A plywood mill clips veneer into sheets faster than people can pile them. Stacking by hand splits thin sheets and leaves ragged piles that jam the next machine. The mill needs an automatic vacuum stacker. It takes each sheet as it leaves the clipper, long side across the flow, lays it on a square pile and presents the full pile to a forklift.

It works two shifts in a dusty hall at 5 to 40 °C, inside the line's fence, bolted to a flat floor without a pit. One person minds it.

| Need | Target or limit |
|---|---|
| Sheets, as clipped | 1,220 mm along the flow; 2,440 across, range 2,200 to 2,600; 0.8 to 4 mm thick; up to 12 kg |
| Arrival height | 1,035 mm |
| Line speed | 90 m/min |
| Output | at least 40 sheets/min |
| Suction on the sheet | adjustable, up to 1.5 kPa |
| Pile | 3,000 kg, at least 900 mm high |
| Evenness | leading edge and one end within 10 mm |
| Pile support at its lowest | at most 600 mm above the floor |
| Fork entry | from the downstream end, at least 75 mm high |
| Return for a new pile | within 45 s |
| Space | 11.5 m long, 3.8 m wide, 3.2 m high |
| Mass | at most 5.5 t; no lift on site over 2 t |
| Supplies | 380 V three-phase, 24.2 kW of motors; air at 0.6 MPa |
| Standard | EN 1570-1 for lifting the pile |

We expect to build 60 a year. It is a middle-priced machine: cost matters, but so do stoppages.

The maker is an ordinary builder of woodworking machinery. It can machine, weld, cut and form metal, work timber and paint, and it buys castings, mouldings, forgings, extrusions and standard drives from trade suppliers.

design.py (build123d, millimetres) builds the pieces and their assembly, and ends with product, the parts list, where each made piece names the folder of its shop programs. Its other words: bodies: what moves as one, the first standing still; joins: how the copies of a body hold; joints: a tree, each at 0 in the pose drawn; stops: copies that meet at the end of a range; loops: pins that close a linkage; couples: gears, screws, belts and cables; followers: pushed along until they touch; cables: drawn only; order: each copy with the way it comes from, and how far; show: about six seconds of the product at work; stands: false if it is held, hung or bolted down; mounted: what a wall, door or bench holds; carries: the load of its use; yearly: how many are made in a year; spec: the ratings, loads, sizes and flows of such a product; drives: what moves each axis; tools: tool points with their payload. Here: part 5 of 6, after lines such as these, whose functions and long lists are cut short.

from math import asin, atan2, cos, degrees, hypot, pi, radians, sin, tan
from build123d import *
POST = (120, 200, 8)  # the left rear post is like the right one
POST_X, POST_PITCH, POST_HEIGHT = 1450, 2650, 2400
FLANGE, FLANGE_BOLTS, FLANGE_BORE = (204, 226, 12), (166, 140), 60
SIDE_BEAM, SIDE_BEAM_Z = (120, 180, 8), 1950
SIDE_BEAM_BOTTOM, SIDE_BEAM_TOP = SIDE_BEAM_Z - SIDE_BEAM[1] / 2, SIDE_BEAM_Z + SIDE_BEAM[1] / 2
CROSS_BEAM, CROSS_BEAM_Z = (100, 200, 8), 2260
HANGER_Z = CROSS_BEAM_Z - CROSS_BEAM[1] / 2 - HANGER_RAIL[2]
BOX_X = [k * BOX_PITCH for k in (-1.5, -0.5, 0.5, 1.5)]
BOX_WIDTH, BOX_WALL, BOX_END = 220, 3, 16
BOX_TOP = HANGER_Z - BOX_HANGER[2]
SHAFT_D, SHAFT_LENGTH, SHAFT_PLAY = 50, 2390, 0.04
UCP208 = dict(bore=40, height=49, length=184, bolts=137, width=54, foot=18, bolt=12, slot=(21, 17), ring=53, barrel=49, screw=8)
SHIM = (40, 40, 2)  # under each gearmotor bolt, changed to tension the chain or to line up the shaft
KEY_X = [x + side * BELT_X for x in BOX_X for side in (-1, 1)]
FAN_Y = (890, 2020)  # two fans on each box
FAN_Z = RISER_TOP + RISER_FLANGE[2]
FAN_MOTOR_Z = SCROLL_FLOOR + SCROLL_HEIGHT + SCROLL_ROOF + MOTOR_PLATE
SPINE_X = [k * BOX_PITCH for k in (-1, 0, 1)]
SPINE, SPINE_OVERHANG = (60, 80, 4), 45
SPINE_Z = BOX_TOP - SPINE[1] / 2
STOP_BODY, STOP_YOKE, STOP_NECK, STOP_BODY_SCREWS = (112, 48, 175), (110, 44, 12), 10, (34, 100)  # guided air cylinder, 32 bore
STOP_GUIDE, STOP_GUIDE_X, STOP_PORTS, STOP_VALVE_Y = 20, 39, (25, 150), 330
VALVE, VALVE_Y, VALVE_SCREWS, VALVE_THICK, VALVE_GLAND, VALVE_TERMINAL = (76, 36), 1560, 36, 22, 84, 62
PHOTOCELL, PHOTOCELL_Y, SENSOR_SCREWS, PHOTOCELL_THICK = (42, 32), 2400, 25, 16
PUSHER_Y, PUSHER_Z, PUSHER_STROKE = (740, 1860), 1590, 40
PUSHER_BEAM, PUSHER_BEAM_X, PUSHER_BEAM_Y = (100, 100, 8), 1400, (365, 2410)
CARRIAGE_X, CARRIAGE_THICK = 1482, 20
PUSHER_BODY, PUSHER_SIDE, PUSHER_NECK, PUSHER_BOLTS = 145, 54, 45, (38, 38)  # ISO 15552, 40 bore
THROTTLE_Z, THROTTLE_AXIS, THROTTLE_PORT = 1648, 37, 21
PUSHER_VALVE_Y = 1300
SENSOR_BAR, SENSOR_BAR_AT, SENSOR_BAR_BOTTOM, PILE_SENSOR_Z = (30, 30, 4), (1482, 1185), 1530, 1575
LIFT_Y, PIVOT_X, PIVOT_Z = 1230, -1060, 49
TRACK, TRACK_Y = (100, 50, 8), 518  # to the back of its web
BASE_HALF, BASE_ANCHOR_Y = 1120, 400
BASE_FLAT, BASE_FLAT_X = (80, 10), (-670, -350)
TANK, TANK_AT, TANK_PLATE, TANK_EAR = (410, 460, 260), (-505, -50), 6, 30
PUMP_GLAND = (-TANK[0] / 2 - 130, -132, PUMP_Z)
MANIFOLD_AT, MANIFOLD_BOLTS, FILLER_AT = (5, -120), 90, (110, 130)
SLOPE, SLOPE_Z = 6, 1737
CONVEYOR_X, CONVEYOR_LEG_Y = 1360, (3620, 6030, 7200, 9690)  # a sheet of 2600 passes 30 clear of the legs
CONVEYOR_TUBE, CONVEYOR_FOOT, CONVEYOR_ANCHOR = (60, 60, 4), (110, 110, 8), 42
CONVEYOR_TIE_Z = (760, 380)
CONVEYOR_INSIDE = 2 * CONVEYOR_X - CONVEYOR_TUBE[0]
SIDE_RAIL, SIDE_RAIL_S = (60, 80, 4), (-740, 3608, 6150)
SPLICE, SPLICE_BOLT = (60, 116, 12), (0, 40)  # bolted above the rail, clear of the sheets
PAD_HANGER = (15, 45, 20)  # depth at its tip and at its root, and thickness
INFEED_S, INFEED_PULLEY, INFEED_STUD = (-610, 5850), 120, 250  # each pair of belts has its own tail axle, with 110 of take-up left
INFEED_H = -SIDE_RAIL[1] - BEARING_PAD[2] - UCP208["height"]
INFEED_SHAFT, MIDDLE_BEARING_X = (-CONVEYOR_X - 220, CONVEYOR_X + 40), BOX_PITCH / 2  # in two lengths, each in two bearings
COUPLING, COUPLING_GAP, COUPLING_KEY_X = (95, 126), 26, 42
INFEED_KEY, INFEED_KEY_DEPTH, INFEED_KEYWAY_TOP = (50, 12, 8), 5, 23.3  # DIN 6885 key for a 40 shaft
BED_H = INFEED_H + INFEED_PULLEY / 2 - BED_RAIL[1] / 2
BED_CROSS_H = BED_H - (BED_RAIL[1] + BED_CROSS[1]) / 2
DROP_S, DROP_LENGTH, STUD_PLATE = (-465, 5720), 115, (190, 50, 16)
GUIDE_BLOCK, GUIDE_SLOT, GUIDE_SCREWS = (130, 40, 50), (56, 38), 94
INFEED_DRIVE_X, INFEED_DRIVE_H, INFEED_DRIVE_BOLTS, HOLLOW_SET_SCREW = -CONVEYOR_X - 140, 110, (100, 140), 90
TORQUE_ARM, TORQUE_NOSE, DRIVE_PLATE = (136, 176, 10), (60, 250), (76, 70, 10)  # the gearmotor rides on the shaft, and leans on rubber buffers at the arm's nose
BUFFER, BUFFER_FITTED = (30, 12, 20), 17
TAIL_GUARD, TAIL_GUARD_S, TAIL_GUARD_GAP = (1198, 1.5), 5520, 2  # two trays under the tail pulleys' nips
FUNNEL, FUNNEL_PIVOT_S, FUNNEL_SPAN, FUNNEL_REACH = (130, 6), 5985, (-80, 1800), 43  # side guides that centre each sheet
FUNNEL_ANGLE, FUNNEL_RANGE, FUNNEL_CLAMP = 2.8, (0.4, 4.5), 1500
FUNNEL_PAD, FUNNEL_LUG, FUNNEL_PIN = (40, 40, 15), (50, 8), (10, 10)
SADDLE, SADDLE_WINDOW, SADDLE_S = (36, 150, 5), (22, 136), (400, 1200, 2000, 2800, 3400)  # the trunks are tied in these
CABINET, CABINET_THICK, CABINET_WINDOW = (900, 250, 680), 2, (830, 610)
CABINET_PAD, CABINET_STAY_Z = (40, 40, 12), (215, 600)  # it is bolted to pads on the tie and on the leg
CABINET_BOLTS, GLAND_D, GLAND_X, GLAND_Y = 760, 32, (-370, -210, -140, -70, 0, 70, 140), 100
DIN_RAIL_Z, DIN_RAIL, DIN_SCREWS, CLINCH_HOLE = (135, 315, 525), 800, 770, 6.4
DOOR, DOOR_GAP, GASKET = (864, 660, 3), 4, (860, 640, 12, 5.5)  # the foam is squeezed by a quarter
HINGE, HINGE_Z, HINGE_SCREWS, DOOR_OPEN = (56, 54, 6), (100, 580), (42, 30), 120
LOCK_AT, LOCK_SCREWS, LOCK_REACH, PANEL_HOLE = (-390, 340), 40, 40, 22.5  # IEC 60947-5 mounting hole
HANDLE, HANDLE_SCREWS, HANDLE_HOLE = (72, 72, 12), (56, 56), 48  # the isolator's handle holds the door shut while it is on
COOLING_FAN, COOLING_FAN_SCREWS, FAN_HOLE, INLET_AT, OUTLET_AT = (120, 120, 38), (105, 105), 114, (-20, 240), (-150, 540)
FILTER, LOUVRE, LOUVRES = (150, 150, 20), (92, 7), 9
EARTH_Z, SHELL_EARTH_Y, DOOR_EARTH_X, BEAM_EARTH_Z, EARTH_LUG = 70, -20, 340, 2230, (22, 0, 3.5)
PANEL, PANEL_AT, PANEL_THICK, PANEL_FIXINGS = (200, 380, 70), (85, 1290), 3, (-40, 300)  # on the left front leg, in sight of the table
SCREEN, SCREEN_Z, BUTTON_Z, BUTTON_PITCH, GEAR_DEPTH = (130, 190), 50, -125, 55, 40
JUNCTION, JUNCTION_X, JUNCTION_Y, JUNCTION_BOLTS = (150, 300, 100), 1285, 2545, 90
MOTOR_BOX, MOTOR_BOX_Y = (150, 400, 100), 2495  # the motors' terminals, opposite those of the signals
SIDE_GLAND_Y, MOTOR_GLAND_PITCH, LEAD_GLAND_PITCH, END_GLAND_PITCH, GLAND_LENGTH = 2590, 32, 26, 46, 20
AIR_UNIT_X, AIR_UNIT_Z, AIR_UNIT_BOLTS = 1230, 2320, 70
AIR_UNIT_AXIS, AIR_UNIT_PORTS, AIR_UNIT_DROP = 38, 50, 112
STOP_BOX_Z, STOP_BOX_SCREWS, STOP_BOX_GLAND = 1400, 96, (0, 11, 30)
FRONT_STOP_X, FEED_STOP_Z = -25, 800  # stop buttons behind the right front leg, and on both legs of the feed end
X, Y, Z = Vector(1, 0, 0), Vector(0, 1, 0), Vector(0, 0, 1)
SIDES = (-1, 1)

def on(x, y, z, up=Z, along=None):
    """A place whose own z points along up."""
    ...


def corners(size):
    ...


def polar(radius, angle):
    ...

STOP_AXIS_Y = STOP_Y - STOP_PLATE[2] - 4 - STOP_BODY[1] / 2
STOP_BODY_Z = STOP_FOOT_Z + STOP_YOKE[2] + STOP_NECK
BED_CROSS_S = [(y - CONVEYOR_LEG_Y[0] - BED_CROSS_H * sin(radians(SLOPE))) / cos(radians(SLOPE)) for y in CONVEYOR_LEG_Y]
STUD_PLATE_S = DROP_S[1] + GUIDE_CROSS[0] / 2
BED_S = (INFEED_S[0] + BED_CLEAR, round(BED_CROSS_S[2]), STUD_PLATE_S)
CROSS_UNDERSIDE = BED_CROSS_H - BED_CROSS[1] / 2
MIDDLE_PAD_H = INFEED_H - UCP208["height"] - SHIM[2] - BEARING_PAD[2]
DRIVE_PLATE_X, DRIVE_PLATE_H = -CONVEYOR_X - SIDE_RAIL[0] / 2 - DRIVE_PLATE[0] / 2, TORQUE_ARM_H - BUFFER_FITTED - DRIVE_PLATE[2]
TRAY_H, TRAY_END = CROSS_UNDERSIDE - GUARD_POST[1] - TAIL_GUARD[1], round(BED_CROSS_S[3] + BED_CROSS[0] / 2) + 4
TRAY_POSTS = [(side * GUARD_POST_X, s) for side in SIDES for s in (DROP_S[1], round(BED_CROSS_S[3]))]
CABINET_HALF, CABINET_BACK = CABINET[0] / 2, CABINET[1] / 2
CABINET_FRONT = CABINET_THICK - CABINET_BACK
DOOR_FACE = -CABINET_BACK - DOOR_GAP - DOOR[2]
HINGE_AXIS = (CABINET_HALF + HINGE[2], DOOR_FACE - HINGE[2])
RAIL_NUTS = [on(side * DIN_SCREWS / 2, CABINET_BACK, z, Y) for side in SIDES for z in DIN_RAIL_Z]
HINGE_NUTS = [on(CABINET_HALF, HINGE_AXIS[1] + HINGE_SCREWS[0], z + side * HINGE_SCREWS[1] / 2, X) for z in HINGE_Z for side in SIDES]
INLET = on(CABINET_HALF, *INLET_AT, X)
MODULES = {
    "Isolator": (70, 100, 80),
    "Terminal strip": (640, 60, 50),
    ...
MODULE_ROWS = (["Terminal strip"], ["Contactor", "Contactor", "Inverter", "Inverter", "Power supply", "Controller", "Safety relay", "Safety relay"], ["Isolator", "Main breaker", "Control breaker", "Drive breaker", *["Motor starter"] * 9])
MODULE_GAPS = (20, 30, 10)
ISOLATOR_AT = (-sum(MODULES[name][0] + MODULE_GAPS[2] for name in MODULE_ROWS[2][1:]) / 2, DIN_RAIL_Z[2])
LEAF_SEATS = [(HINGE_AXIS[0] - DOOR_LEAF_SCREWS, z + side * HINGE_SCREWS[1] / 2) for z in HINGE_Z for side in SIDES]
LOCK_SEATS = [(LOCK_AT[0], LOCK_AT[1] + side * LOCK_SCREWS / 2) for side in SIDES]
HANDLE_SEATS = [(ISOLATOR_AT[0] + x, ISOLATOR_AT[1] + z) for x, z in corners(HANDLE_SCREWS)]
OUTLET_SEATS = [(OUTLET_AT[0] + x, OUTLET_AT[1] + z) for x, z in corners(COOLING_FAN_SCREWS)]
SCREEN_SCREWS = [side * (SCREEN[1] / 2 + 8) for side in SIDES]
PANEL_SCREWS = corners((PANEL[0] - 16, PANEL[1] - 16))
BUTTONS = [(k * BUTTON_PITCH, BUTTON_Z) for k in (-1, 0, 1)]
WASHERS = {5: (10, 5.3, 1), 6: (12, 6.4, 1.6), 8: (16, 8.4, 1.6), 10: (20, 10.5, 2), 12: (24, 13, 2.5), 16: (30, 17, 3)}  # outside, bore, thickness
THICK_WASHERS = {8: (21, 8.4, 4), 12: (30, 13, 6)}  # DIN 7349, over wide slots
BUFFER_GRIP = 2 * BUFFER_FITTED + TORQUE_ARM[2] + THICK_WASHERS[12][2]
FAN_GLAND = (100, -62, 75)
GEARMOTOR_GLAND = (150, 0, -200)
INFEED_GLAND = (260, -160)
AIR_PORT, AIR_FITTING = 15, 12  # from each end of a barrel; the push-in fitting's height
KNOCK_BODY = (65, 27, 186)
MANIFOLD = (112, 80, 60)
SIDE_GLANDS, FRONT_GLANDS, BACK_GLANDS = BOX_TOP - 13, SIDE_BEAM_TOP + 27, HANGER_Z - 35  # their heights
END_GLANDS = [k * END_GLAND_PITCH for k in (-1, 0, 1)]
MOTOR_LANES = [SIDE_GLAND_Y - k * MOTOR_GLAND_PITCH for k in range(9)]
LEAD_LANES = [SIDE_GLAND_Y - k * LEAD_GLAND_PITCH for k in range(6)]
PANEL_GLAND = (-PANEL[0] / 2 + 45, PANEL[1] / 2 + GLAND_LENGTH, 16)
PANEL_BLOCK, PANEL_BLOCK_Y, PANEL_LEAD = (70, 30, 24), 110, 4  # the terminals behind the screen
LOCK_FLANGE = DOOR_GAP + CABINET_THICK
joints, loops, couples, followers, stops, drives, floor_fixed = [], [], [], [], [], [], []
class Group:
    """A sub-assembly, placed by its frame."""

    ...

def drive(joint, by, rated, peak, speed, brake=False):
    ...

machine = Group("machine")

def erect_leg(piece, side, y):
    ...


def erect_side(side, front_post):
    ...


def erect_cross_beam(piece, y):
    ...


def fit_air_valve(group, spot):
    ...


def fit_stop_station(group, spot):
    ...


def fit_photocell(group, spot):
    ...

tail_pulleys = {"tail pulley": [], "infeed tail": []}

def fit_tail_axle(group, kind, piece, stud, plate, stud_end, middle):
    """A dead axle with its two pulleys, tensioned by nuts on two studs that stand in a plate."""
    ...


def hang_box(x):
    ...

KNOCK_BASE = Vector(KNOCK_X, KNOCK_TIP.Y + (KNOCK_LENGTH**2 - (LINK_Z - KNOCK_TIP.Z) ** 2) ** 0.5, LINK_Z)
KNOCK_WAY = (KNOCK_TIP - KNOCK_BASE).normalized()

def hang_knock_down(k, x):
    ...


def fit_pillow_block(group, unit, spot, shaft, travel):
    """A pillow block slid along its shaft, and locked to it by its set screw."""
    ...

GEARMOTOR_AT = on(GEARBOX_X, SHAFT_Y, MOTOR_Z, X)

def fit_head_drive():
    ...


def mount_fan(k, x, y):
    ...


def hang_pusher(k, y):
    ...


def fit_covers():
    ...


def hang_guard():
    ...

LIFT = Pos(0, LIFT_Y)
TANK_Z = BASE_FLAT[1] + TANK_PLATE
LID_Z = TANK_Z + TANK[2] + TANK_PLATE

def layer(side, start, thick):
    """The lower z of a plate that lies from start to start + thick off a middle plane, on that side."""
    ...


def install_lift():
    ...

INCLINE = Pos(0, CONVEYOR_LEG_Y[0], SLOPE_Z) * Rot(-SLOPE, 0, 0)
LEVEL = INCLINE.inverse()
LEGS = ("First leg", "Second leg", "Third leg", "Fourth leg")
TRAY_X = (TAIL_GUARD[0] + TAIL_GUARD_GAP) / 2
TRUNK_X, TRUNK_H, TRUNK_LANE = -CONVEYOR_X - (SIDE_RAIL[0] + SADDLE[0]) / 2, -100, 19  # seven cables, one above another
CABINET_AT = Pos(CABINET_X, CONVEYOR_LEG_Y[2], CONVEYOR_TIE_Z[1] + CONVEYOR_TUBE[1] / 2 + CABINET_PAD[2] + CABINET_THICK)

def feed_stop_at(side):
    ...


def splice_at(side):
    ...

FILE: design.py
def weld_conveyor(section):
    """The upper (0) or the lower (1) frame of the incline."""
    name = ("Upper", "Lower")[section]
    frame = Group(f"{name.lower()} conveyor", INCLINE)
    pairs, tie_z = (2 * section, 2 * section + 1), CONVEYOR_TIE_Z[section]

    def cross(s, piece="Bed cross", **how):
        return frame.put(piece, on(-CONVEYOR_INSIDE / 2, s, BED_CROSS_H, X), way=-Z, **how)

    def bed_rails(row, **how):
        return frame.put(f"{name} bed rail", *[on(x, BED_S[section], BED_H, Y) for x in row], way=Z, **how)

    first = bed_rails(KEY_X[:1])
    crosses = cross(BED_CROSS_S[pairs[0]], "Guide cross" if section else "Bed cross", weld=first) + cross(DROP_S[section], "Drop cross", weld=first)
    beds = first + bed_rails(KEY_X[1:], weld=crosses)
    legs, rails, ties = {}, {}, {}
    for side in SIDES:
        x = side * CONVEYOR_X
        legs[pairs[0], side] = frame.put(LEGS[pairs[0]], LEVEL * Pos(x, CONVEYOR_LEG_Y[pairs[0]], CONVEYOR_FOOT[2]), way=side * X, weld=crosses[:1])
        drop = frame.put("Drop post", on(x, DROP_S[section], -SIDE_RAIL[1], -Z), way=side * X, weld=crosses[1:])
        rails[side] = frame.put(f"{name} side rail", on(x, SIDE_RAIL_S[section] + section * SPLICE[2], -SIDE_RAIL[1] / 2, Y), way=Z, weld=legs[pairs[0], side] + drop)
        legs[pairs[1], side] = frame.put(LEGS[pairs[1]], LEVEL * Pos(x, CONVEYOR_LEG_Y[pairs[1]], CONVEYOR_FOOT[2]), way=side * X, travel=80, weld=rails[side])
        frame.put(f"{name} tie", LEVEL * on(x, CONVEYOR_LEG_Y[pairs[1]] - CONVEYOR_TUBE[1] / 2, tie_z, -Y), way=side * X, travel=80, weld=legs[pairs[0], side] + legs[pairs[1], side])
        frame.put("Splice plate", splice_at(side) * Pos(0, 0, (section - 1) * SPLICE[2]), way=Z, travel=100, weld=rails[side])
        if section:
            frame.put("Guide pad", Pos(x, FUNNEL_PIVOT_S), Pos(x, FUNNEL_PIVOT_S - FUNNEL_CLAMP), weld=rails[side])
        else:
            frame.put("Bearing pad", on(x, INFEED_S[0], -SIDE_RAIL[1], -Z, Y), weld=rails[side])
            hanger = frame.put("Pad hanger", on(side * MIDDLE_BEARING_X - PAD_HANGER[2] / 2, 0, 0, X), way=-Z, weld=crosses[1:])
            frame.put("Bearing pad", on(side * MIDDLE_BEARING_X, INFEED_S[0], MIDDLE_PAD_H, Z, Y), weld=hanger)
    crosses += cross(BED_CROSS_S[pairs[1]], weld=legs[pairs[1], -1] + legs[pairs[1], 1] + ([] if section else beds), path=[-Z * 40, Y * 100])
    for pair in pairs:
        ties[pair] = frame.put("Cross tie", LEVEL * on(-CONVEYOR_INSIDE / 2, CONVEYOR_LEG_Y[pair], tie_z, X), way=Y, travel=100, weld=legs[pair, -1] + legs[pair, 1])
        for side in SIDES:
            floor_fixed.extend(frame.put("Conveyor foot", LEVEL * Pos(side * CONVEYOR_X, CONVEYOR_LEG_Y[pair]), way=-Z, weld=legs[pair, side]))
    if section:
        frame.put("Stud plate", *[on(x, STUD_PLATE_S, INFEED_H, Y) for x in BOX_X], weld=crosses[1:2])
        for x, s in TRAY_POSTS:
            frame.put("Guard post", *[on(side * TRAY_X + x, s, CROSS_UNDERSIDE, -Z) for side in SIDES], weld=[crosses[1 if s == DROP_S[1] else 2]])
        frame.put("Cabinet pad", *[LEVEL * CABINET_AT * Pos(side * CABINET_BOLTS / 2, 0, -CABINET_THICK - CABINET_PAD[2]) for side in SIDES], weld=ties[2])
        frame.put("Cabinet pad", *[LEVEL * CABINET_AT * on(-CABINET_HALF - CABINET_PAD[2], 0, z, X) for z in CABINET_STAY_Z], weld=legs[2, -1])
    else:
        frame.put("Drive plate", Pos(DRIVE_PLATE_X, INFEED_S[0] + TORQUE_NOSE[1], DRIVE_PLATE_H), way=-X, weld=rails[-1])
        frame.put("Trunk saddle", *[on(TRUNK_X, s, TRUNK_H + 3 * TRUNK_LANE, Y) for s in SADDLE_S], way=-X, weld=rails[-1])
    return frame


def fit_infeed_shaft(frame):
    shaft = Group("infeed", INCLINE * Pos(0, INFEED_S[0], INFEED_H), "infeed")
    key_floor, pulleys = UCP208["bore"] / 2 - INFEED_KEY_DEPTH, {}
    shaft.put("Coupling", on(0, 0, 0, X, Z))
    for side, piece in zip(SIDES, ("Infeed shaft", "Second shaft")):
        length = Group(piece.lower(), shaft.frame, shaft.body)
        length.put(piece, Pos())
        length.put("Infeed key", Pos(side * COUPLING_KEY_X, 0, key_floor))
        shaft.take(length, side * X, 80)
        shaft.put("Set screw M8x12", Pos(side * COUPLING_KEY_X, 0, key_floor + INFEED_KEY[2] + 12))
    bearings = {side * x: up for side in SIDES for x, up in ((MIDDLE_BEARING_X, 1), (CONVEYOR_X, -1))}
    for x in sorted((*KEY_X, *bearings), key=abs):
        side = 1 if x > 0 else -1
        travel = abs(INFEED_SHAFT[x > 0] - x) + 60
        if x in bearings:
            fit_pillow_block(shaft, UCP208, on(x, 0, 0, side * X, side * bearings[x] * Y), shaft.body, travel)
            continue
        shaft.put("Infeed key", Pos(x, 0, key_floor))
        pulleys[x] = shaft.put("Infeed pulley", on(x, 0, 0, X, Z), way=side * X, travel=travel)[0]
        shaft.put("Set screw M8x12", Pos(x, 0, key_floor + INFEED_KEY[2] + 12))
    shaft.put("Infeed key", Pos(INFEED_DRIVE_X, 0, key_floor))
    frame.take(shaft, -Y, 300)
    for x, up in bearings.items():
        feet = [on(x, INFEED_S[0] + end * UCP208["bolts"] / 2, INFEED_H - up * UCP208["height"], up * Z, Y) for end in SIDES]
        if up > 0:
            frame.put("Shim", *[foot * Pos(0, 0, -SHIM[2]) for foot in feet], way=X)
        frame.fasten("Bolt M12x40", *[foot * Pos(0, 0, UCP208["foot"]) for foot in feet], washer="Thick washer")
    shaft.hinge("infeed", "frame", "infeed", (0, 0, 0), X)
    return pulleys


def fit_infeed_drive(frame):
    unit = Group("infeed drive", INCLINE * Pos(INFEED_DRIVE_X, INFEED_S[0], INFEED_H))
    motor = unit.unit(on(0, 0, 0, X), ("Infeed gearmotor", "frame"), ("Hollow shaft", "infeed"))
    unit.put("Torque arm", Pos(0, 0, INFEED_DRIVE_H))
    unit.fasten("Bolt M10x25", *[Pos(x, s, INFEED_DRIVE_H + TORQUE_ARM[2]) for x, s in corners(INFEED_DRIVE_BOLTS)])
    frame.take(unit, -X, 220)
    frame.put("Set screw M8x8", on(INFEED_DRIVE_X + HOLLOW_SET_SCREW, INFEED_S[0] - (UCP208["bore"] - SHAFT_PLAY) / 2 - 8, INFEED_H, -Y), body="infeed")
    nose = Pos(INFEED_DRIVE_X + TORQUE_NOSE[0], INFEED_S[0] + TORQUE_NOSE[1], DRIVE_PLATE_H + DRIVE_PLATE[2])
    frame.put("Buffer", nose, way=-X, travel=200)
    frame.put("Buffer", nose * Pos(0, 0, BUFFER_FITTED + TORQUE_ARM[2]))
    frame.put("Thick washer M12", nose * Pos(0, 0, 2 * BUFFER_FITTED + TORQUE_ARM[2]))
    frame.put("Buffer screw", nose * Pos(0, 0, BUFFER_GRIP), travel=80)
    drive("infeed", motor, 85, 170, 1400)  # 2.2 kW at 233 rpm: 90 m/min


def fit_side_guide(frame, k, side):
    name, height = f"side guide {k}", FUNNEL_PAD[2] + FUNNEL_LUG[1]
    guide = Group(name, INCLINE * Pos(side * CONVEYOR_X, FUNNEL_PIVOT_S) * Rot(0, 0, -side * FUNNEL_ANGLE), name)
    flat = guide.put("Side guide", on(-side * FUNNEL_REACH, -FUNNEL_SPAN[0], height - FUNNEL[0] / 2, -Y, -side * Z))
    level = FUNNEL_PAD[2] if side > 0 else height
    guide.put("Guide lug", on(-side * (FUNNEL_REACH - FUNNEL[1]), 0, FUNNEL_PAD[2], Z, -side * Y), way=side * X, weld=flat)
    arm = guide.put("Guide arm", on(0, 0, level, side * Z, -side * X), way=side * X, weld=flat)
    frame.take(guide, travel=160)
    frame.put("Guide pivot", Pos(side * CONVEYOR_X, FUNNEL_PIVOT_S, FUNNEL_PAD[2] + FUNNEL_PIN[1]))
    clamp = Pos(side * CONVEYOR_X, FUNNEL_PIVOT_S - FUNNEL_CLAMP, height)
    washer = frame.put("Thick washer M8", clamp)
    screw = frame.put("Screw M8x20", clamp * Pos(0, 0, THICK_WASHERS[8][2]))
    travel = [round(angle - FUNNEL_ANGLE, 1) for angle in FUNNEL_RANGE]
    guide.hinge(name, "frame", name, (0, 0, height - FUNNEL_LUG[1] / 2), -side * Z, range=travel, holds_by=washer + arm)
    stops.extend({"joint": name, "at": end, "between": arm + screw} for end in travel)


def fit_tail_guard(frame, side):
    tray = Group(f"tail guard {side}", INCLINE * Pos(side * TRAY_X, 0))
    sheet = tray.put("Tail guard", on(-TAIL_GUARD[0] / 2, 0, 0, X))
    tray.put("Tail cheek", on(layer(side, TAIL_GUARD[0] / 2, TAIL_GUARD[1]), 0, 0, X), way=side * X, weld=sheet)
    frame.take(tray, -Z, 160)
    frame.fasten("Bolt M8x16", *[on(side * TRAY_X + x, s, TRAY_H, -Z) for x, s in TRAY_POSTS], washer="Thick washer")


module_spots = {}
SHELL_EARTH = CABINET_AT * on(CABINET_HALF - CABINET_THICK, SHELL_EARTH_Y, EARTH_Z, -X, Z)
DOOR_EARTH = CABINET_AT * on(DOOR_EARTH_X, DOOR_FACE + DOOR[2], EARTH_Z, Y, Z)
CONVEYOR_EARTH = CABINET_AT * on(CABINET_BOLTS / 2, 0, 0, Z, -X)
HEAD_EARTH = on(-JUNCTION_X, POST_PITCH + CROSS_BEAM[0] / 2, BEAM_EARTH_Z, Y, -Z)


def fit_earth_stud(group, sheet, thick, face):
    """A stud pressed through a sheet, which is left bare round it, with its lug and nut."""
    spot = group.frame.inverse() * face
    group.put("Earth stud", spot * Pos(0, 0, -thick), way=-Plane(spot).z_dir, press=sheet)
    group.put("Earth lug M6", spot, travel=150)
    group.put("Lock nut M6", spot * Pos(0, 0, WASHERS[6][2]), travel=150)


def hang_door(front):
    door = Group("door", CABINET_AT * on(0, DOOR_FACE + DOOR[2], 0, -Y), "door")
    sheet = door.put("Cabinet door", Pos())
    fit_earth_stud(door, sheet, DOOR[2], DOOR_EARTH)
    door.put("Door gasket", on(0, CABINET[2] / 2, 0, -Z), glue=sheet)
    door.put("Air filter", Pos(*OUTLET_AT, DOOR[2]))
    door.put("Screw M4x30", *[Pos(x, z, DOOR[2] + FILTER[2]) for x, z in OUTLET_SEATS])
    lock = door.unit(on(*LOCK_AT, 0, -Z, -X), ("Door lock", "door"), ("Lock cam", "door lock"), way=-Z)
    door.put("Screw M4x10", *[on(x, z, -LOCK_FLANGE, -Z) for x, z in LOCK_SEATS])
    for z in HINGE_Z:
        door.unit(door.frame.inverse() * CABINET_AT * Pos(*HINGE_AXIS, z), ("Wall leaf", "frame"), ("Door leaf", "door"), way=X, travel=80)
    door.put("Screw M5x8", *[on(x, z, 0, -Z) for x, z in LEAF_SEATS])
    machine.take(door, path=[X * (LOCK_REACH - LOCK_AT[0] - CABINET_WINDOW[0] / 2 + 1), -Y * 100])
    machine.put("Screw M5x12", *[CABINET_AT * nut * Pos(0, 0, HINGE[2]) for nut in HINGE_NUTS])
    machine.put("Isolator handle", door.frame * Pos(*ISOLATOR_AT, DOOR[2]), body="door")
    machine.put("Screw M4x16", *[door.frame * Pos(x, z, DOOR[2] + HANDLE[2]) for x, z in HANDLE_SEATS], body="door")
    door.hinge("door", "frame", "door", (HINGE_AXIS[0], CABINET[2] / 2, DOOR[2] + HINGE[2]), Y, range=[0, DOOR_OPEN], after={"door lock": 90}, holds_by=lock[1:] + front)
    door.hinge("door lock", "door", "door lock", (*LOCK_AT, 0), Z, range=[0, 90], holds_by=lock)


def fit_cabinet():
    cabinet = Group("cabinet", CABINET_AT)
    shell = cabinet.put("Cabinet shell", Pos())
    cabinet.put("Clinch nut", *RAIL_NUTS, press=shell)
    cabinet.put("Clinch nut", *[nut * on(0, 0, -CABINET_THICK, -Z) for nut in HINGE_NUTS], press=shell)
    front = cabinet.put("Cabinet front", on(0, CABINET_FRONT, CABINET[2] / 2, -Y), weld=shell)
    cabinet.put("Cabinet floor", Pos(0, 0, -CABINET_THICK), way=-Z, weld=shell + front)
    cabinet.put("Cabinet roof", Pos(0, 0, CABINET[2]), weld=shell + front)
    cabinet.put("Cable gland", *[Pos(x, GLAND_Y) for x in GLAND_X])
    cabinet.put("Gland nut", *[on(x, GLAND_Y, -CABINET_THICK, -Z) for x in GLAND_X])
    fit_earth_stud(cabinet, shell, CABINET_THICK, SHELL_EARTH)
    cabinet.put("Cooling fan", INLET * on(0, 0, -CABINET_THICK, -Z))
    cabinet.put("Air filter", INLET)
    cabinet.put("Screw M4x30", *[INLET * Pos(x, y, FILTER[2]) for x, y in corners(COOLING_FAN_SCREWS)])
    machine.take(cabinet, path=[Z * 10, -Y * 300])
    machine.fasten("Bolt M8x12", *[CABINET_AT * on(CABINET_THICK - CABINET_HALF, 0, z, X) for z in CABINET_STAY_Z])
    machine.fasten("Bolt M8x12", CABINET_AT * Pos(-CABINET_BOLTS / 2, 0))
    machine.put("Earth lug M8", CONVEYOR_EARTH, path=[Z * 50, -Y * 300])
    machine.put("Bolt M8x12", CONVEYOR_EARTH * Pos(0, 0, WASHERS[8][2]))
    for z, names, gap in zip(DIN_RAIL_Z, MODULE_ROWS, MODULE_GAPS):
        row = Group(f"rail at {z}", CABINET_AT * on(0, CABINET_BACK - CABINET_THICK, z, -Y))
        rail, x = row.put("DIN rail", Pos()), (gap - sum(MODULES[name][0] + gap for name in names)) / 2
        for name in names:
            width = MODULES[name][0]
            module_spots[row.put(name, Pos(x + width / 2, 0), way=X, travel=DIN_RAIL / 2 - x + 10, clamp=rail)[0]] = (x + width / 2, z)
            x += width + gap
        machine.take(row, -Y, 300)
        machine.put("Screw M5x8", *[row.frame * Pos(side * DIN_SCREWS / 2, 0, 1) for side in SIDES], travel=300)
    hang_door(front)


PANEL_BACK = on(-POST_X - POST[0] / 2, *PANEL_AT, -X, -Y)


def fit_panel():
    machine.put("Panel case", PANEL_BACK)
    machine.put("Screw M6x10", *[PANEL_BACK * Pos(-PANEL_FIXINGS[0], side * PANEL_FIXINGS[1] / 2, PANEL_THICK) for side in SIDES], travel=100)
    face = Group("panel", PANEL_BACK * Pos(0, 0, PANEL[2]))
    face.put("Panel face", Pos())
    face.put("Touch screen", Pos(0, SCREEN_Z, PANEL_THICK))
    face.put("Screw M4x10", *[on(0, SCREEN_Z + z, 0, -Z) for z in SCREEN_SCREWS])
    for piece, spot in zip(("Push button", "Push button", "Stop button"), BUTTONS):
        face.put(piece, Pos(*spot, PANEL_THICK))
        face.put("Panel nut", on(*spot, 0, -Z))
    machine.take(face, -X, 100)
    machine.put("Screw M4x10", *[face.frame * Pos(x, z, PANEL_THICK) for x, z in PANEL_SCREWS])

def install_conveyor():
    conveyor = Group("conveyor", INCLINE)
    conveyor.take(weld_conveyor(1))
    conveyor.take(weld_conveyor(0), -Y, 200)
    for side in SIDES:
        conveyor.put("Bolt M12x40", splice_at(side) * Pos(*SPLICE_BOLT, SPLICE[2]))
        conveyor.put("Lock nut M12", splice_at(side) * on(*SPLICE_BOLT, -SPLICE[2], -Z))
    heads = fit_infeed_shaft(conveyor)
    fit_infeed_drive(conveyor)
    for x in BOX_X:
        fit_tail_axle(conveyor, "infeed tail", "Infeed idler", "Infeed stud", STUD_PLATE_S + STUD_PLATE[2], STUD_PLATE_S + INFEED_STUD, (x, INFEED_S[1], INFEED_H))
    belts = conveyor.put("Infeed belt", *[on(x, INFEED_S[0], INFEED_H, X) for x in KEY_X], in_place="wound")  # threaded in and spliced on the machine
    for k, x in enumerate(KEY_X):
        couples.append({"follows": f"infeed tail {k + 1}", "drive": "infeed", "between": [tail_pulleys["infeed tail"][k], heads[x]], "belt": belts[k]})
    conveyor.put("Belt guide", *[Pos(x, BED_CROSS_S[2], CROSS_UNDERSIDE) for x in KEY_X], way=-Z)
    seats = [on(x + side * GUIDE_SCREWS / 2, BED_CROSS_S[2], CROSS_UNDERSIDE - GUIDE_BLOCK[2], -Z) for x in KEY_X for side in SIDES]
    conveyor.fasten("Screw M6x60", *seats, travel=80)
    for k, side in enumerate(SIDES, 1):
        fit_tail_guard(conveyor, side)
        fit_side_guide(conveyor, k, side)
        fit_stop_station(conveyor, LEVEL * feed_stop_at(side))
    machine.take(conveyor, Y, 1000)


AIR_UNIT_AT = on(AIR_UNIT_X, POST_PITCH - CROSS_BEAM[0] / 2, AIR_UNIT_Z, -Y)
STOP_STATION_AT = on(-POST_X - POST[0] / 2, POST_PITCH, STOP_BOX_Z, -X, Z)
FRONT_STATION_AT = on(POST_X + FRONT_STOP_X, POST[1] / 2, STOP_BOX_Z, Y, -Z)

for piece, side, y in (("Left front leg", -1, 0), ("Front leg", 1, 0), ("Left rear leg", -1, POST_PITCH), ("Right rear leg", 1, POST_PITCH)):
    erect_leg(piece, side, y)
erect_side(-1, "Left front post")
erect_side(1, "Right front post")
erect_cross_beam("Front beam", 0)
erect_cross_beam("Rear beam", POST_PITCH)
fit_air_valve(machine, on(PUSHER_BEAM_X - PUSHER_BEAM[0] / 2, PUSHER_VALVE_Y, SIDE_BEAM_BOTTOM - PUSHER_BEAM[1] / 2, -X))
fit_photocell(machine, on(SENSOR_BAR_AT[0], SENSOR_BAR_AT[1] + SENSOR_BAR[1] / 2, PILE_SENSOR_Z, Y, Z))
for x in BOX_X:
    hang_box(x)
for k, x in enumerate(SPINE_X, 1):
    hang_knock_down(k, x)
fit_head_drive()
FANS = [(x, y) for y in reversed(FAN_Y) for x in BOX_X]
for k, (x, y) in enumerate(FANS, 1):
    mount_fan(k, x, y)
fit_covers()
for k, y in enumerate(PUSHER_Y, 1):
    hang_pusher(k, y)
for piece, end, y in (("Motor box", -1, MOTOR_BOX_Y), ("Junction box", 1, JUNCTION_Y)):
    machine.put(piece, on(end * JUNCTION_X, y, HANGER_Z, -Z), way=-Y, travel=200)
    machine.put("Screw M6x20", *[on(end * JUNCTION_X + side * JUNCTION_BOLTS / 2, POST_PITCH, HANGER_Z - 8, -Z) for side in SIDES], travel=120)
machine.put("Earth lug M6", HEAD_EARTH)
machine.put("Screw M6x10", HEAD_EARTH * Pos(0, 0, WASHERS[6][2]))
machine.put("Air unit", AIR_UNIT_AT)
machine.put("Screw M6x16", *[AIR_UNIT_AT * Pos(side * AIR_UNIT_BOLTS / 2, 0, 4) for side in SIDES])
fit_stop_station(machine, STOP_STATION_AT)
fit_stop_station(machine, FRONT_STATION_AT)
fit_panel()
install_lift()
hang_guard()
install_conveyor()
fit_cabinet()

# Supplies, and what hangs on them
# 380 V, three phases and earth, 52 A: the 4 x 16 supply cable lands on the isolator's own shrouded terminals; then the 63 A main breaker, and the two 65 A contactors in series.
#   Fan motors, 8 x 4.6 A: a motor starter each, with its own overload and short-circuit trip; two 13 x 1.5 trunks to the motor box, then 4 x 1.5 to each motor.
#   Head motor, 4.9 A (10 A peak): 20 A drive breaker, first inverter; 4 x 2.5 screened, by way of the motor box.
#   Infeed motor, 4.9 A (10 A peak): the same breaker, second inverter; 4 x 2.5 screened.
#   Pump motor, 4.9 A: ninth motor starter; 4 x 1.5.
#   Power supply: 6 A control breaker, ahead of the contactors.
# Earth: from the isolator's earth terminal to the strip, a stud on the cabinet, one on its door and a bolt on the conveyor; by the trunks to every motor, the power pack and a screw on the rear beam.
# 24 V, 5 A from the power supply, 3 A drawn. Always on: controller, touch screen, sensors, both safety relays and the cooling fan.
# Stop circuit: five stop buttons in series, on both channels of the first safety relay. Its contacts drop the two contactors and the 24 V valve rail, and its signal contact tells the controller.
#   24 V valve rail, 1.7 A: it alone feeds the controller's valve outputs, so that no output can move anything while a button is pressed.
#     Lowering valve (0.85 A): shuts without current, and the table stands. Five air valves (0.13 A each). Dump valve (0.13 A): vents every cylinder without current.
# Trip circuit: the four trip switches in series, on both channels of the second safety relay, whose contacts lie in series with the lowering valve's coil; a broken lead stops the descent, and the table can still be raised.
#   34 x 0.75 control trunk, screened pairs, to the junction box: encoder (counter input), air valves and dump valve, the two stop stations on the posts.
#   12 x 0.75 from the junction box to the operator's panel: touch screen (24 V and serial line), hold-to-run buttons for up and down (inputs), stop button.
#   4 x 0.75 from the cabinet to each stop station of the feed end.
#   12 x 0.75 lift cable to the valve block; 8 x 0.34 on along the scissor arms to the table box: trip circuit, and the bottom and the top limit switch (an input each, open at the limit).
#   The strip takes these 92 cores and 3 earth wires.
# Air, 0.6 MPa: plant hose, air unit, 10 tube to the five valves, 8 tube to both ports of each cylinder.
# Oil, 7.5 L/min, 11.3 MPa for a full pile at the bottom, relief at 14: power pack, and a G3/8 hose to each lift cylinder, whose slack loop lasts for the whole stroke. The flow regulator holds the descent to the speed of the rise at any load.
cables = []
BLACK, AIR_TUBE, GREEN_YELLOW = "black rubber", "#1d4f9c plastic", "#8fb52c plastic"
SUPPLY_CABLE, FAN_TRUNK, CONTROL_TRUNK, MOTOR_CABLE, LIFT_CABLE, SENSOR_LEAD, VALVE_LEAD, TABLE_LEAD = 22, 18, 18, 11, 11, 7, 5, 6
MAIN_LOOM, POWER_LOOM, CONTROL_LOOM, EARTH_WIRE, FAN_LEAD = 14, 8, 7, 6, 4  # inside the cabinet
PLANT_HOSE, AIR_MAIN, AIR_LINE, OIL_HOSE, OIL_PIPE = 12, 10, 8, 18, 12
LANE = 13  # between cables that lie side by side
LEAD_OUT, EASE = 60, 100  # straight out of a gland; the run in which a cable changes its lane
LOOSE_BEND, FLOOR_RUN = 250, 7


def run(diameter, *corners, body="frame", place=Location(), radius=None):
    """Points and directions along straight runs, with a bend of four diameters at each corner, or as much of a given radius as fits."""
    points = [(place * Pos(*corner)).position for corner in corners]
    legs = [b - a for a, b in zip(points, points[1:])]
    stations = [(points[0], legs[0])]
    for corner, before, after in zip(points[1:], legs, legs[1:]):
        half_turn = tan(radians(before.get_angle(after)) / 2)
        setback = max(3 * diameter * half_turn, min(radius * half_turn, 0.48 * before.length, 0.48 * after.length)) if radius else 4 * diameter * half_turn
        stations += [(corner - before.normalized() * setback, before), (corner + after.normalized() * setback, after)]
    return [[body, [round(v, 1) for v in point], [round(v, 3) for v in way.normalized()]] for point, way in (*stations, (points[-1], legs[-1]))]


def lay(diameter, *corners, finish=BLACK, then=(), **how):
    cables.append({"d": diameter, "finish": finish, "through": [*run(diameter, *corners, **how), *then]})


def end_on(body, place, point, way):
    """A cable's point on a piece that moves."""
    at = (place * Pos(*point)).position
    return [body, [round(v, 1) for v in at], [round(v, 3) for v in (place * Pos(Vector(point) + way)).position - at]]


JUNCTION_FRONT, JUNCTION_BACK = [JUNCTION_Y + side * (JUNCTION[1] / 2 + GLAND_LENGTH) for side in SIDES]
TOP_RUN, BEAM_RUN = BOX_TOP + FLOOR_RUN, SIDE_BEAM_TOP + FLOOR_RUN
LEAD_RUN = TOP_RUN + 10  # the signal leads lie over the motors' cables
PUSHER_VALVE = Vector(PUSHER_BEAM_X - PUSHER_BEAM[0] / 2 - VALVE_THICK / 2, PUSHER_VALVE_Y, SIDE_BEAM_BOTTOM - PUSHER_BEAM[1] / 2)
VALVE_INLET, VALVE_PORTS = VALVE[1] / 2, 12
FAN_LOOP = ((1230, 900, 2622), (1322, 960, 2560), (1350, 1010, 2330), (1400, 1010, 2110), (1470, 1060, BEAM_RUN))  # hangs free over the right side beam
AIR_LOOP = ((1400, 2250, FRONT_GLANDS), (1400, 1920, 2185), (1400, 1500, 2185), (1400, 1370, FRONT_GLANDS))  # stands free on the right side beam
HOSE_LOOP = ((1315, 2542, 2200), (1440, 2470, 2170), (1430, 2440, FRONT_GLANDS), (1375, 2530, FRONT_GLANDS), (1375, 2780, FRONT_GLANDS))
HOSE_DROP = (1410, 2825)  # behind the right rear post, to the plant's supply
MOTOR_DROP_Y, PUSHER_LOOP_Y, FAN_RETURN_Y = 110, (560, 1400), 2200


def wire_head():
    motor_lanes, lead_lanes = iter(reversed(MOTOR_LANES)), iter(LEAD_LANES)

    def home(x, side, level, lanes):
        """Back along a spine and across the boxes, to the motor box on the left or the junction box on the right."""
        y, edge, gland = next(lanes), BOX_X[-1] + BOX_WIDTH / 2 + 10, JUNCTION_X - JUNCTION[0] / 2 - GLAND_LENGTH
        return (x, y, level), (side * edge, y, level), (side * (gland - 20), y, SIDE_GLANDS), (side * gland, y, SIDE_GLANDS)

    def motor_home(x):
        return home(x, -1, TOP_RUN, motor_lanes)

    def lead_home(x):
        return home(x, 1, LEAD_RUN, lead_lanes)

    def off_fan(x, y, out=LEAD_OUT):
        gland = Vector(x, y, FAN_Z + FAN_MOTOR_Z) + FAN_GLAND
        return gland, gland - Y * out

    def fan_lead(x, y, lane):
        gland, clear = off_fan(x, y)
        lay(MOTOR_CABLE, gland, clear, (lane, clear.Y, clear.Z), (lane, clear.Y, TOP_RUN), *motor_home(lane))

    def valve_lead(x, y, lane):
        plug = Vector(x, y + VALVE_TERMINAL, SPINE_Z)
        lay(VALVE_LEAD, plug, plug + Y * LEAD_OUT, (lane, plug.Y + 2 * LEAD_OUT, LEAD_RUN), *lead_home(lane))

    for x, spine in zip(BOX_X, SPINE_X):
        side = spine + SPINE[0] / 2 + VALVE_THICK / 2
        if not spine:
            gland = (GEARMOTOR_AT * Pos(*GEARMOTOR_GLAND)).position
            for diameter, start, lane, way_home in ((MOTOR_CABLE, gland - X * 8, -2 * LANE, motor_home), (SENSOR_LEAD, gland + X * 8, -LANE, lead_home)):
                course = way_home(lane)
                lay(diameter, start, (start.X, MOTOR_DROP_Y, start.Z), (start.X, MOTOR_DROP_Y, TOP_RUN + 2 * EASE), (lane, MOTOR_DROP_Y, course[0][2]), *course)
            valve_lead(side, STOP_VALVE_Y, 2 * LANE)
        for y, lane in zip(FAN_Y, (0, LANE)):
            fan_lead(x, y, spine + lane)
        if spine == SPINE_X[-1]:
            fan_lead(BOX_X[-1], FAN_Y[1], spine + 2 * LANE)
        valve_lead(side, VALVE_Y, side)
        if not spine:
            lay(VALVE_LEAD, (side, PHOTOCELL_Y, SPINE_Z + PHOTOCELL[1] / 2), (side, PHOTOCELL_Y, LEAD_RUN), (side + LEAD_OUT, PHOTOCELL_Y + LEAD_OUT / 2, LEAD_RUN), *lead_home(side + LEAD_OUT))

    def along_beam(x, gland):
        return (x, JUNCTION_FRONT - 3 * EASE, BEAM_RUN), (JUNCTION_X + gland, JUNCTION_FRONT - EASE, FRONT_GLANDS), (JUNCTION_X + gland, JUNCTION_FRONT, FRONT_GLANDS)

    lane = BOX_X[-1] + BOX_WIDTH / 2 - 2 * LANE
    back = [(FAN_LOOP[-1][0], FAN_RETURN_Y - EASE, BEAM_RUN), (JUNCTION_X, FAN_RETURN_Y, TOP_RUN + LANE), (lane, FAN_RETURN_Y, TOP_RUN)]
    lay(MOTOR_CABLE, *off_fan(BOX_X[-1], FAN_Y[0], EASE), *FAN_LOOP, *back, *motor_home(lane), radius=LOOSE_BEND)
    sensor = Vector(SENSOR_BAR_AT[0], SENSOR_BAR_AT[1] + SENSOR_BAR[1] / 2 + PHOTOCELL_THICK / 2, PILE_SENSOR_Z + PHOTOCELL[0] / 2)
    outside = POST_X + SIDE_BEAM[0] / 2 + VALVE_LEAD
    over = [(outside, sensor.Y, SIDE_BEAM_BOTTOM - LEAD_OUT), (outside, sensor.Y, BEAM_RUN + LANE), (POST_X, sensor.Y + LEAD_OUT, BEAM_RUN + LANE), (POST_X, sensor.Y + 2 * EASE, BEAM_RUN)]
    lay(SENSOR_LEAD, sensor, sensor + Z * EASE, *over, *along_beam(POST_X, END_GLANDS[2]))
    station, inside = (FRONT_STATION_AT * Pos(*STOP_BOX_GLAND)).position, POST_X - FLANGE[0] / 2 - SENSOR_LEAD
    lay(SENSOR_LEAD, station, (inside, station.Y, station.Z), (inside, station.Y, BEAM_RUN), (POST_X - 2 * LANE, station.Y + EASE, BEAM_RUN), *along_beam(POST_X - 2 * LANE, END_GLANDS[1]))
    lay(VALVE_LEAD, PUSHER_VALVE + Y * VALVE_TERMINAL, (PUSHER_VALVE.X, JUNCTION_FRONT - 3 * EASE, PUSHER_VALVE.Z), *along_beam(0, END_GLANDS[0])[1:])
    dump_valve = (AIR_UNIT_AT * Pos(0, -AIR_UNIT_DROP, AIR_UNIT_AXIS)).position
    lay(VALVE_LEAD, dump_valve, (dump_valve.X, dump_valve.Y, HANGER_Z))


def pipe_air():
    inlet, outlet = [(AIR_UNIT_AT * Pos(side * AIR_UNIT_PORTS / 2, 0, AIR_UNIT_AXIS)).position for side in (1, -1)]
    floor = Vector(*HOSE_DROP, FLOOR_RUN)
    lay(PLANT_HOSE, inlet, inlet + X * LEAD_OUT, *HOSE_LOOP, (*HOSE_DROP, SIDE_BEAM_Z), floor, floor + (*polar(400, 115), 0), finish="white plastic", radius=EASE)
    tee = outlet - (LEAD_OUT, 170, 140)
    lay(AIR_MAIN, outlet, outlet - X * LEAD_OUT, tee + Y * LEAD_OUT, tee, *AIR_LOOP, (PUSHER_VALVE.X, PUSHER_VALVE.Y, BEAM_RUN), PUSHER_VALVE + Z * VALVE_INLET, finish=AIR_TUBE, radius=LOOSE_BEND)
    inlets = [Vector(x + SPINE[0] / 2 + VALVE_THICK / 2, VALVE_Y, SPINE_Z + VALVE_INLET) for x in reversed(SPINE_X)]
    rear, up = Y * VALVE_PORTS, Z * LEAD_OUT
    lay(AIR_MAIN, tee, (tee.X, VALVE_Y + VALVE_PORTS, (inlets[0] + up).Z), inlets[0] + rear + up, inlets[0] + rear, finish=AIR_TUBE)
    for source, target in zip(inlets, inlets[1:]):
        lay(AIR_MAIN, source - rear, source - rear + up, target + rear + up, target + rear, finish=AIR_TUBE)
    stop_inlet = Vector(inlets[1].X, STOP_VALVE_Y, inlets[1].Z)
    lay(AIR_MAIN, inlets[1], inlets[1] + 1.25 * up, stop_inlet + 1.25 * up, stop_inlet, finish=AIR_TUBE)

    for k, (side, port) in enumerate(zip(SIDES, STOP_PORTS)):
        start, lane = Vector(SPINE[0] / 2 + VALVE_THICK, STOP_VALVE_Y + side * VALVE_PORTS / 2, SPINE_Z), STOP_BODY[0] / 2 + LEAD_OUT + LANE * (1 - k)
        branch, over = Vector(lane, STOP_VALVE_Y + EASE + LANE * k, SPINE_Z), (stop_inlet + 1.5 * up).Z
        for spine in SPINE_X:
            feed = [branch, (lane, branch.Y, over), (spine + lane, branch.Y, over), branch + X * spine] if spine else [start, (lane, start.Y, SPINE_Z)]
            down = [(spine + x, STOP_AXIS_Y, z) for x, z in ((lane, SPINE_Z), (lane, STOP_BODY_Z + port), (STOP_BODY[0] / 2 + AIR_FITTING, STOP_BODY_Z + port))]
            lay(AIR_LINE, *feed, *down, finish=AIR_TUBE)

    for k, spine in enumerate(SPINE_X, 1):
        body, place = f"knock cylinder {k}", on(*KNOCK_BASE + X * spine, KNOCK_WAY, X)
        for side, port in zip(SIDES, (AIR_PORT, KNOCK_BODY[2] - AIR_PORT)):
            start = Vector(spine + SPINE[0] / 2 + VALVE_THICK, VALVE_Y + side * VALVE_PORTS / 2, SPINE_Z)
            bend, fitting = start + X * (LEAD_OUT + LANE * (side + 1) / 2), Vector(KNOCK_BODY[0] / 2 + AIR_FITTING, 0, KNOCK_BODY[1] + port)
            loop = [end_on(body, place, fitting + (X - Z) * 50, Z), end_on(body, place, fitting, -X)]
            lay(AIR_LINE, start, bend, (bend.X, VALVE_Y - 2 * EASE, bend.Z), finish=AIR_TUBE, then=loop)

    for k, (side, y, loop_y) in enumerate(zip(SIDES, PUSHER_Y, PUSHER_LOOP_Y), 1):
        body, place = f"carriage {k}", Pos(CARRIAGE_X, y, PUSHER_Z)
        face, throttle = -PUSHER_SIDE / 2 - AIR_FITTING, Vector(CARRIAGE_THICK + THROTTLE_AXIS, 0, THROTTLE_Z - PUSHER_Z)
        for port, lane in ((throttle - Y * THROTTLE_PORT, 0), (Vector(AIR_PORT - PUSHER_BODY, face), LANE)):
            start, x = PUSHER_VALVE + (-VALVE_THICK / 2, side * VALVE_PORTS / 2, lane - LANE / 2), PUSHER_VALVE.X - 50
            course = [(x, start.Y, start.Z), (x, loop_y - lane, start.Z), (x + 70, loop_y - lane, PUSHER_Z + EASE)]
            lay(AIR_LINE, start, *course, finish=AIR_TUBE, then=[end_on(body, place, port, Y)])
        link = [(throttle.X, 0, 0), (throttle.X, face - 50, 0), (-AIR_PORT, face - 50, 0), (-AIR_PORT, face, 0)]
        lay(AIR_LINE, throttle - Z * THROTTLE_PORT, *link, finish=AIR_TUBE, body=body, place=place)


def wire_cabinet():
    terminals, back = DIN_RAIL_Z[0], CABINET_BACK - CABINET_THICK - 25
    strip_top, strip_face, tight = terminals + MODULES["Terminal strip"][1] / 2, back - 25, {"place": CABINET_AT, "radius": 3 * CONTROL_LOOM}

    def terminal(name, end, out=0, depth=back):
        """On a unit's top (1) or underside (-1), or so far beyond it."""
        x, z = module_spots[name]
        return Vector(x, depth, z + end * (MODULES[name.rpartition("-")[0]][1] / 2 + out))

    def feed(diameter, source, target, duct, out, depth=back - 25, shift=0):
        """From one unit to another, each as (name, end): by way of a duct at x, or as a level bridge that starts so far off the first one's middle."""
        start, leave = [terminal(*source, reach, depth) + X * shift for reach in (0, out)]
        arrive = terminal(*target, out, depth)
        course = [(duct, depth, leave.Z), (duct, depth, arrive.Z), arrive] if duct else [(arrive.X, depth, leave.Z)]
        lay(diameter, start, leave, *course, terminal(*target, 0, depth), place=CABINET_AT, radius=3 * diameter)

    starters = [name for name in module_spots if name.startswith("Motor starter")]
    right = CABINET_HALF - 18
    feed(MAIN_LOOM, ("Isolator-1", 1), ("Main breaker-1", 1), None, 42, shift=-LANE)
    lay(MAIN_LOOM, terminal("Main breaker-1", -1), terminal("Main breaker-1", -1, 30), terminal("Contactor-1", 1, 30), terminal("Contactor-1", 1), place=CABINET_AT, radius=3 * MAIN_LOOM)
    feed(MAIN_LOOM, ("Contactor-1", -1), ("Contactor-2", -1), None, 42, back - 60)
    feed(MAIN_LOOM, ("Contactor-2", 1), (starters[-1], 1), right, 42, back - 60)
    lay(MAIN_LOOM, terminal(starters[-1], 1, MAIN_LOOM / 2, back - 60), terminal(starters[0], 1, MAIN_LOOM / 2, back - 60), place=CABINET_AT)  # the starters' comb
    feed(CONTROL_LOOM, (starters[0], 1), ("Drive breaker-1", 1), None, 30)
    for name, (x, z) in module_spots.items():
        bottom = terminal(name, -1).Z
        if z == DIN_RAIL_Z[1]:
            lay(POWER_LOOM, (x, back, bottom), (x, back, bottom - 25), (0.75 * x, back, strip_top + 25), (0.75 * x, back, strip_top), place=CABINET_AT)
        elif z == DIN_RAIL_Z[2] and name not in ("Isolator-1", "Main breaker-1"):
            side, depth = (CABINET_HALF - 50) * (1 if x > 0 else -1), back - abs(x) / 20
            duct = [(x, depth, bottom - 30), (side, depth, bottom - 30), (side, depth, strip_top + 45), (0.65 * side, back, strip_top + 45)]
            lay(CONTROL_LOOM, (x, back, bottom), *duct, (0.65 * side, back, strip_top), **tight)
    x, y, z = CABINET_HALF - CABINET_THICK - COOLING_FAN[2], INLET_AT[0], INLET_AT[1] - COOLING_FAN[1] / 2 + 2
    clamp = MODULES["Terminal strip"][0] / 2 - 2 * LANE
    lay(FAN_LEAD, (x, y, z), (x - LEAD_OUT, y, z), (clamp, y + 40, terminals), (clamp, strip_face, terminals), place=CABINET_AT)


def wire_panel():
    start, level, rear = PANEL_BLOCK_Y - PANEL_BLOCK[1] / 2, PANEL_GLAND[2] - PANEL_LEAD, PANEL[2] + PANEL_THICK - GEAR_DEPTH
    *lanes, screen = [PANEL_GLAND[0] + k * LANE for k in (-1, 0, 1, 2)]
    lay(PANEL_LEAD, (screen, start, level), (screen, SCREEN_Z, level), (screen, SCREEN_Z, rear), place=PANEL_BACK)
    for lane, (x, y) in zip(lanes, BUTTONS):
        lay(PANEL_LEAD, (lane, start, level), (lane, 0, level), (x, y + LEAD_OUT / 2, level), (x, y, level), (x, y, rear), place=PANEL_BACK)


def wire_earth():
    def lug(face, out=0):
        return (face * Pos(Vector(EARTH_LUG) + X * out)).position

    def earth(*corners):
        lay(EARTH_WIRE, *corners, finish=GREEN_YELLOW)

    def terminal(x, out=0):
        return (CABINET_AT * Pos(x, CABINET_BACK - CABINET_THICK - MODULES["Terminal strip"][2] - out, DIN_RAIL_Z[0])).position

    x = DOOR_EARTH_X - EASE
    earth(lug(SHELL_EARTH), lug(SHELL_EARTH, DIN_RAIL_Z[0] - EARTH_Z - EARTH_LUG[0]), terminal(x, LEAD_OUT), terminal(x))
    earth(lug(CONVEYOR_EARTH), lug(CONVEYOR_EARTH, LEAD_OUT), terminal(x - LANE, LEAD_OUT), terminal(x - LANE))
    loop = [end_on("door", DOOR_EARTH, Vector(EARTH_LUG) + out, way) for out, way in (((0, 0, 0), X), ((1.5 * EASE, 0, 30), X + Z))]
    slack = run(EARTH_WIRE, (CABINET_AT * Pos(DOOR_EARTH_X - 30, -30, DIN_RAIL_Z[0] + 1.5 * EASE)).position, terminal(x + LANE, LEAD_OUT), terminal(x + LANE))
    cables.append({"d": EARTH_WIRE, "finish": GREEN_YELLOW, "through": [*loop, *slack]})
    gland = Vector(-JUNCTION_X + END_GLAND_PITCH / 2, JUNCTION_BACK - GLAND_LENGTH, BACK_GLANDS - 3 * LANE)
    earth(lug(HEAD_EARTH), lug(HEAD_EARTH, 30), (gland.X, gland.Y + LEAD_OUT, HANGER_Z), gland + Y * LEAD_OUT, gland)


POWER_PACK = LIFT * Pos(*TANK_AT, TANK_Z)
MANIFOLD_MIDDLE = (POWER_PACK * Pos(*MANIFOLD_AT, LID_Z - TANK_Z + MANIFOLD[2] / 2)).position
TRUNK_Y = 2790  # across the boxes' rear ends
UNDER_TIE = CONVEYOR_TIE_Z[1] - CONVEYOR_TUBE[1] / 2 - 12
BASE_ENTRY_Y, VALVE_RISE_X, VALVE_RISE_Y = 1470, -760, 1400  # inside the lift's base
HOSE_BEND, HOSE_FALL_X, HOSE_LANE = 90, -235, 25  # the oil hoses fall beside the tank, and lie side by side under the lowered torque tube
HOSE_CREST, HOSE_RISE = 350, 20  # along the barrel, and the slope at which each hose leaves its sag and meets its crest


def wire_trunks():
    def slope(x, s, h):
        return (INCLINE * Pos(x, s, h)).position

    def leave(gland, shift=0):
        """From the terminals down into a gland; two cables that share one spread out above it."""
        x, top = GLAND_X[gland] + shift, DIN_RAIL_Z[0] - MODULES["Terminal strip"][1] / 2
        course = [(x + 2 * shift, top), (x + 2 * shift, top - 12), (x, top - 62)] if shift else [(x, top)]
        return [(CABINET_AT * Pos(x, GLAND_Y, z)).position for x, z in course]

    def along_conveyor(lane, inside, until):
        """Out under the ties, up behind the third leg and along the left side rail."""
        start = inside[-1]
        y, h = start.Y + 150 + TRUNK_LANE * lane, TRUNK_H + TRUNK_LANE * lane
        s = (y - CONVEYOR_LEG_Y[0] - h * sin(radians(SLOPE))) / cos(radians(SLOPE))
        return *inside, (start.X, start.Y, UNDER_TIE), (start.X, y, UNDER_TIE), (TRUNK_X - LEAD_OUT, y, UNDER_TIE), slope(TRUNK_X, s, h), slope(TRUNK_X, until, h)

    def across_head(lane):
        """Over the boxes' rear ends to the back of the junction box."""
        y, z, x = TRUNK_Y + TRUNK_LANE * lane, BOX_TOP + 11, JUNCTION_X + END_GLANDS[lane]
        return y, z, [(BOX_X[-1] + BOX_WIDTH / 2, y, z), (x, y, BACK_GLANDS), (x, JUNCTION_BACK, BACK_GLANDS)]

    terminal_z = ISOLATOR_AT[1] - MODULES["Isolator"][1] / 2
    *rise, supply = [(CABINET_AT * Pos(x, GLAND_Y, terminal_z - drop)).position for x, drop in ((ISOLATOR_AT[0], 0), (ISOLATOR_AT[0], LEAD_OUT / 2), (GLAND_X[0], EASE))]
    foot = Vector(TRUNK_X - LANE, supply.Y, SUPPLY_CABLE / 2)
    lay(SUPPLY_CABLE, *rise, supply, (supply.X, supply.Y, UNDER_TIE - LANE), (foot.X, foot.Y, UNDER_TIE - LANE), foot, foot + (*polar(400, 120), 0))
    for side in SIDES:
        station, inside = (feed_stop_at(side) * Pos(*STOP_BOX_GLAND)).position, leave(6, 5 * side)
        x, lane, low = side * (CONVEYOR_X - EASE), inside[-1].X, UNDER_TIE - 2 * LANE
        lay(SENSOR_LEAD, *inside, (lane, inside[-1].Y, low), (lane, station.Y, low), (x, station.Y, low), (x, station.Y, station.Z), station)

    pump, valve = (POWER_PACK * Pos(*PUMP_GLAND)).position, MANIFOLD_MIDDLE - X * MANIFOLD[0] / 2
    low, over, round_y = BASE_FLAT[1] + 10, TRACK[0] + 8, pump.Y - EASE
    to_valve = [(PIVOT_X + 20, BASE_ENTRY_Y, low), (VALVE_RISE_X, BASE_ENTRY_Y, low), (VALVE_RISE_X, VALVE_RISE_Y, valve.Z), valve - X * EASE, valve]
    to_pump = [(PIVOT_X, BASE_ENTRY_Y + 30, low), (PIVOT_X, round_y, low), (pump.X, round_y, pump.Z), pump]
    for lane, (diameter, shift, inside) in enumerate(((LIFT_CABLE, -6, to_valve), (MOTOR_CABLE, 6, to_pump))):
        course = along_conveyor(lane, leave(1, shift), 20 - TRUNK_LANE * lane)
        drop, x, (entry_x, y, _) = course[-1], -BASE_HALF - 180 + 30 * lane, inside[0]
        floor = [(drop.X, drop.Y - 2 * EASE, FLOOR_RUN), (x, TRUNK_Y + 2 * EASE, FLOOR_RUN), (x, y + EASE, FLOOR_RUN)]
        lay(diameter, *course, (drop.X, drop.Y, 1.5 * EASE), *floor, (x, y, over), (entry_x, y, over), *inside)

    gland_s, gland_h = INFEED_S[0] + INFEED_GLAND[0], INFEED_H + INFEED_GLAND[1]
    under = [slope(INFEED_DRIVE_X, s, gland_h - LEAD_OUT) for s in (gland_s + 2 * EASE, gland_s)]
    lay(MOTOR_CABLE, *along_conveyor(2, leave(2, -6), EASE), *under, slope(INFEED_DRIVE_X, gland_s, gland_h))
    y, z, across = across_head(2)
    lay(CONTROL_TRUNK, *along_conveyor(6, leave(5), 0), (TRUNK_X, y + EASE, SIDE_BEAM_Z + EASE), (TRUNK_X, y, z), *across)
    for lane, (diameter, start) in enumerate(((MOTOR_CABLE, leave(2, 6)), (FAN_TRUNK, leave(3)), (FAN_TRUNK, leave(4)))):
        y, x = TRUNK_Y + TRUNK_LANE * lane, -JUNCTION_X + END_GLANDS[lane]
        lay(diameter, *along_conveyor(lane + 3, start, 0), (TRUNK_X, y + EASE, SIDE_BEAM_Z + TRUNK_LANE * lane), (x, y, BACK_GLANDS), (x, JUNCTION_BACK, BACK_GLANDS))
    station, (y, z, across) = (STOP_STATION_AT * Pos(*STOP_BOX_GLAND)).position, across_head(0)
    lay(SENSOR_LEAD, station, (station.X, y, station.Z), (station.X, y, z), *across)
    panel, beside, (y, z, across) = (PANEL_BACK * Pos(*PANEL_GLAND)).position, -POST_X - POST[0] / 2 - FLOOR_RUN, across_head(1)
    lay(LIFT_CABLE, panel - Z * (PANEL_GLAND[1] - PANEL_BLOCK_Y - PANEL_BLOCK[1] / 2), panel + Z * EASE, (beside, panel.Y, SIDE_BEAM_Z), (beside, y, SIDE_BEAM_Z), (beside, y, z), *across)
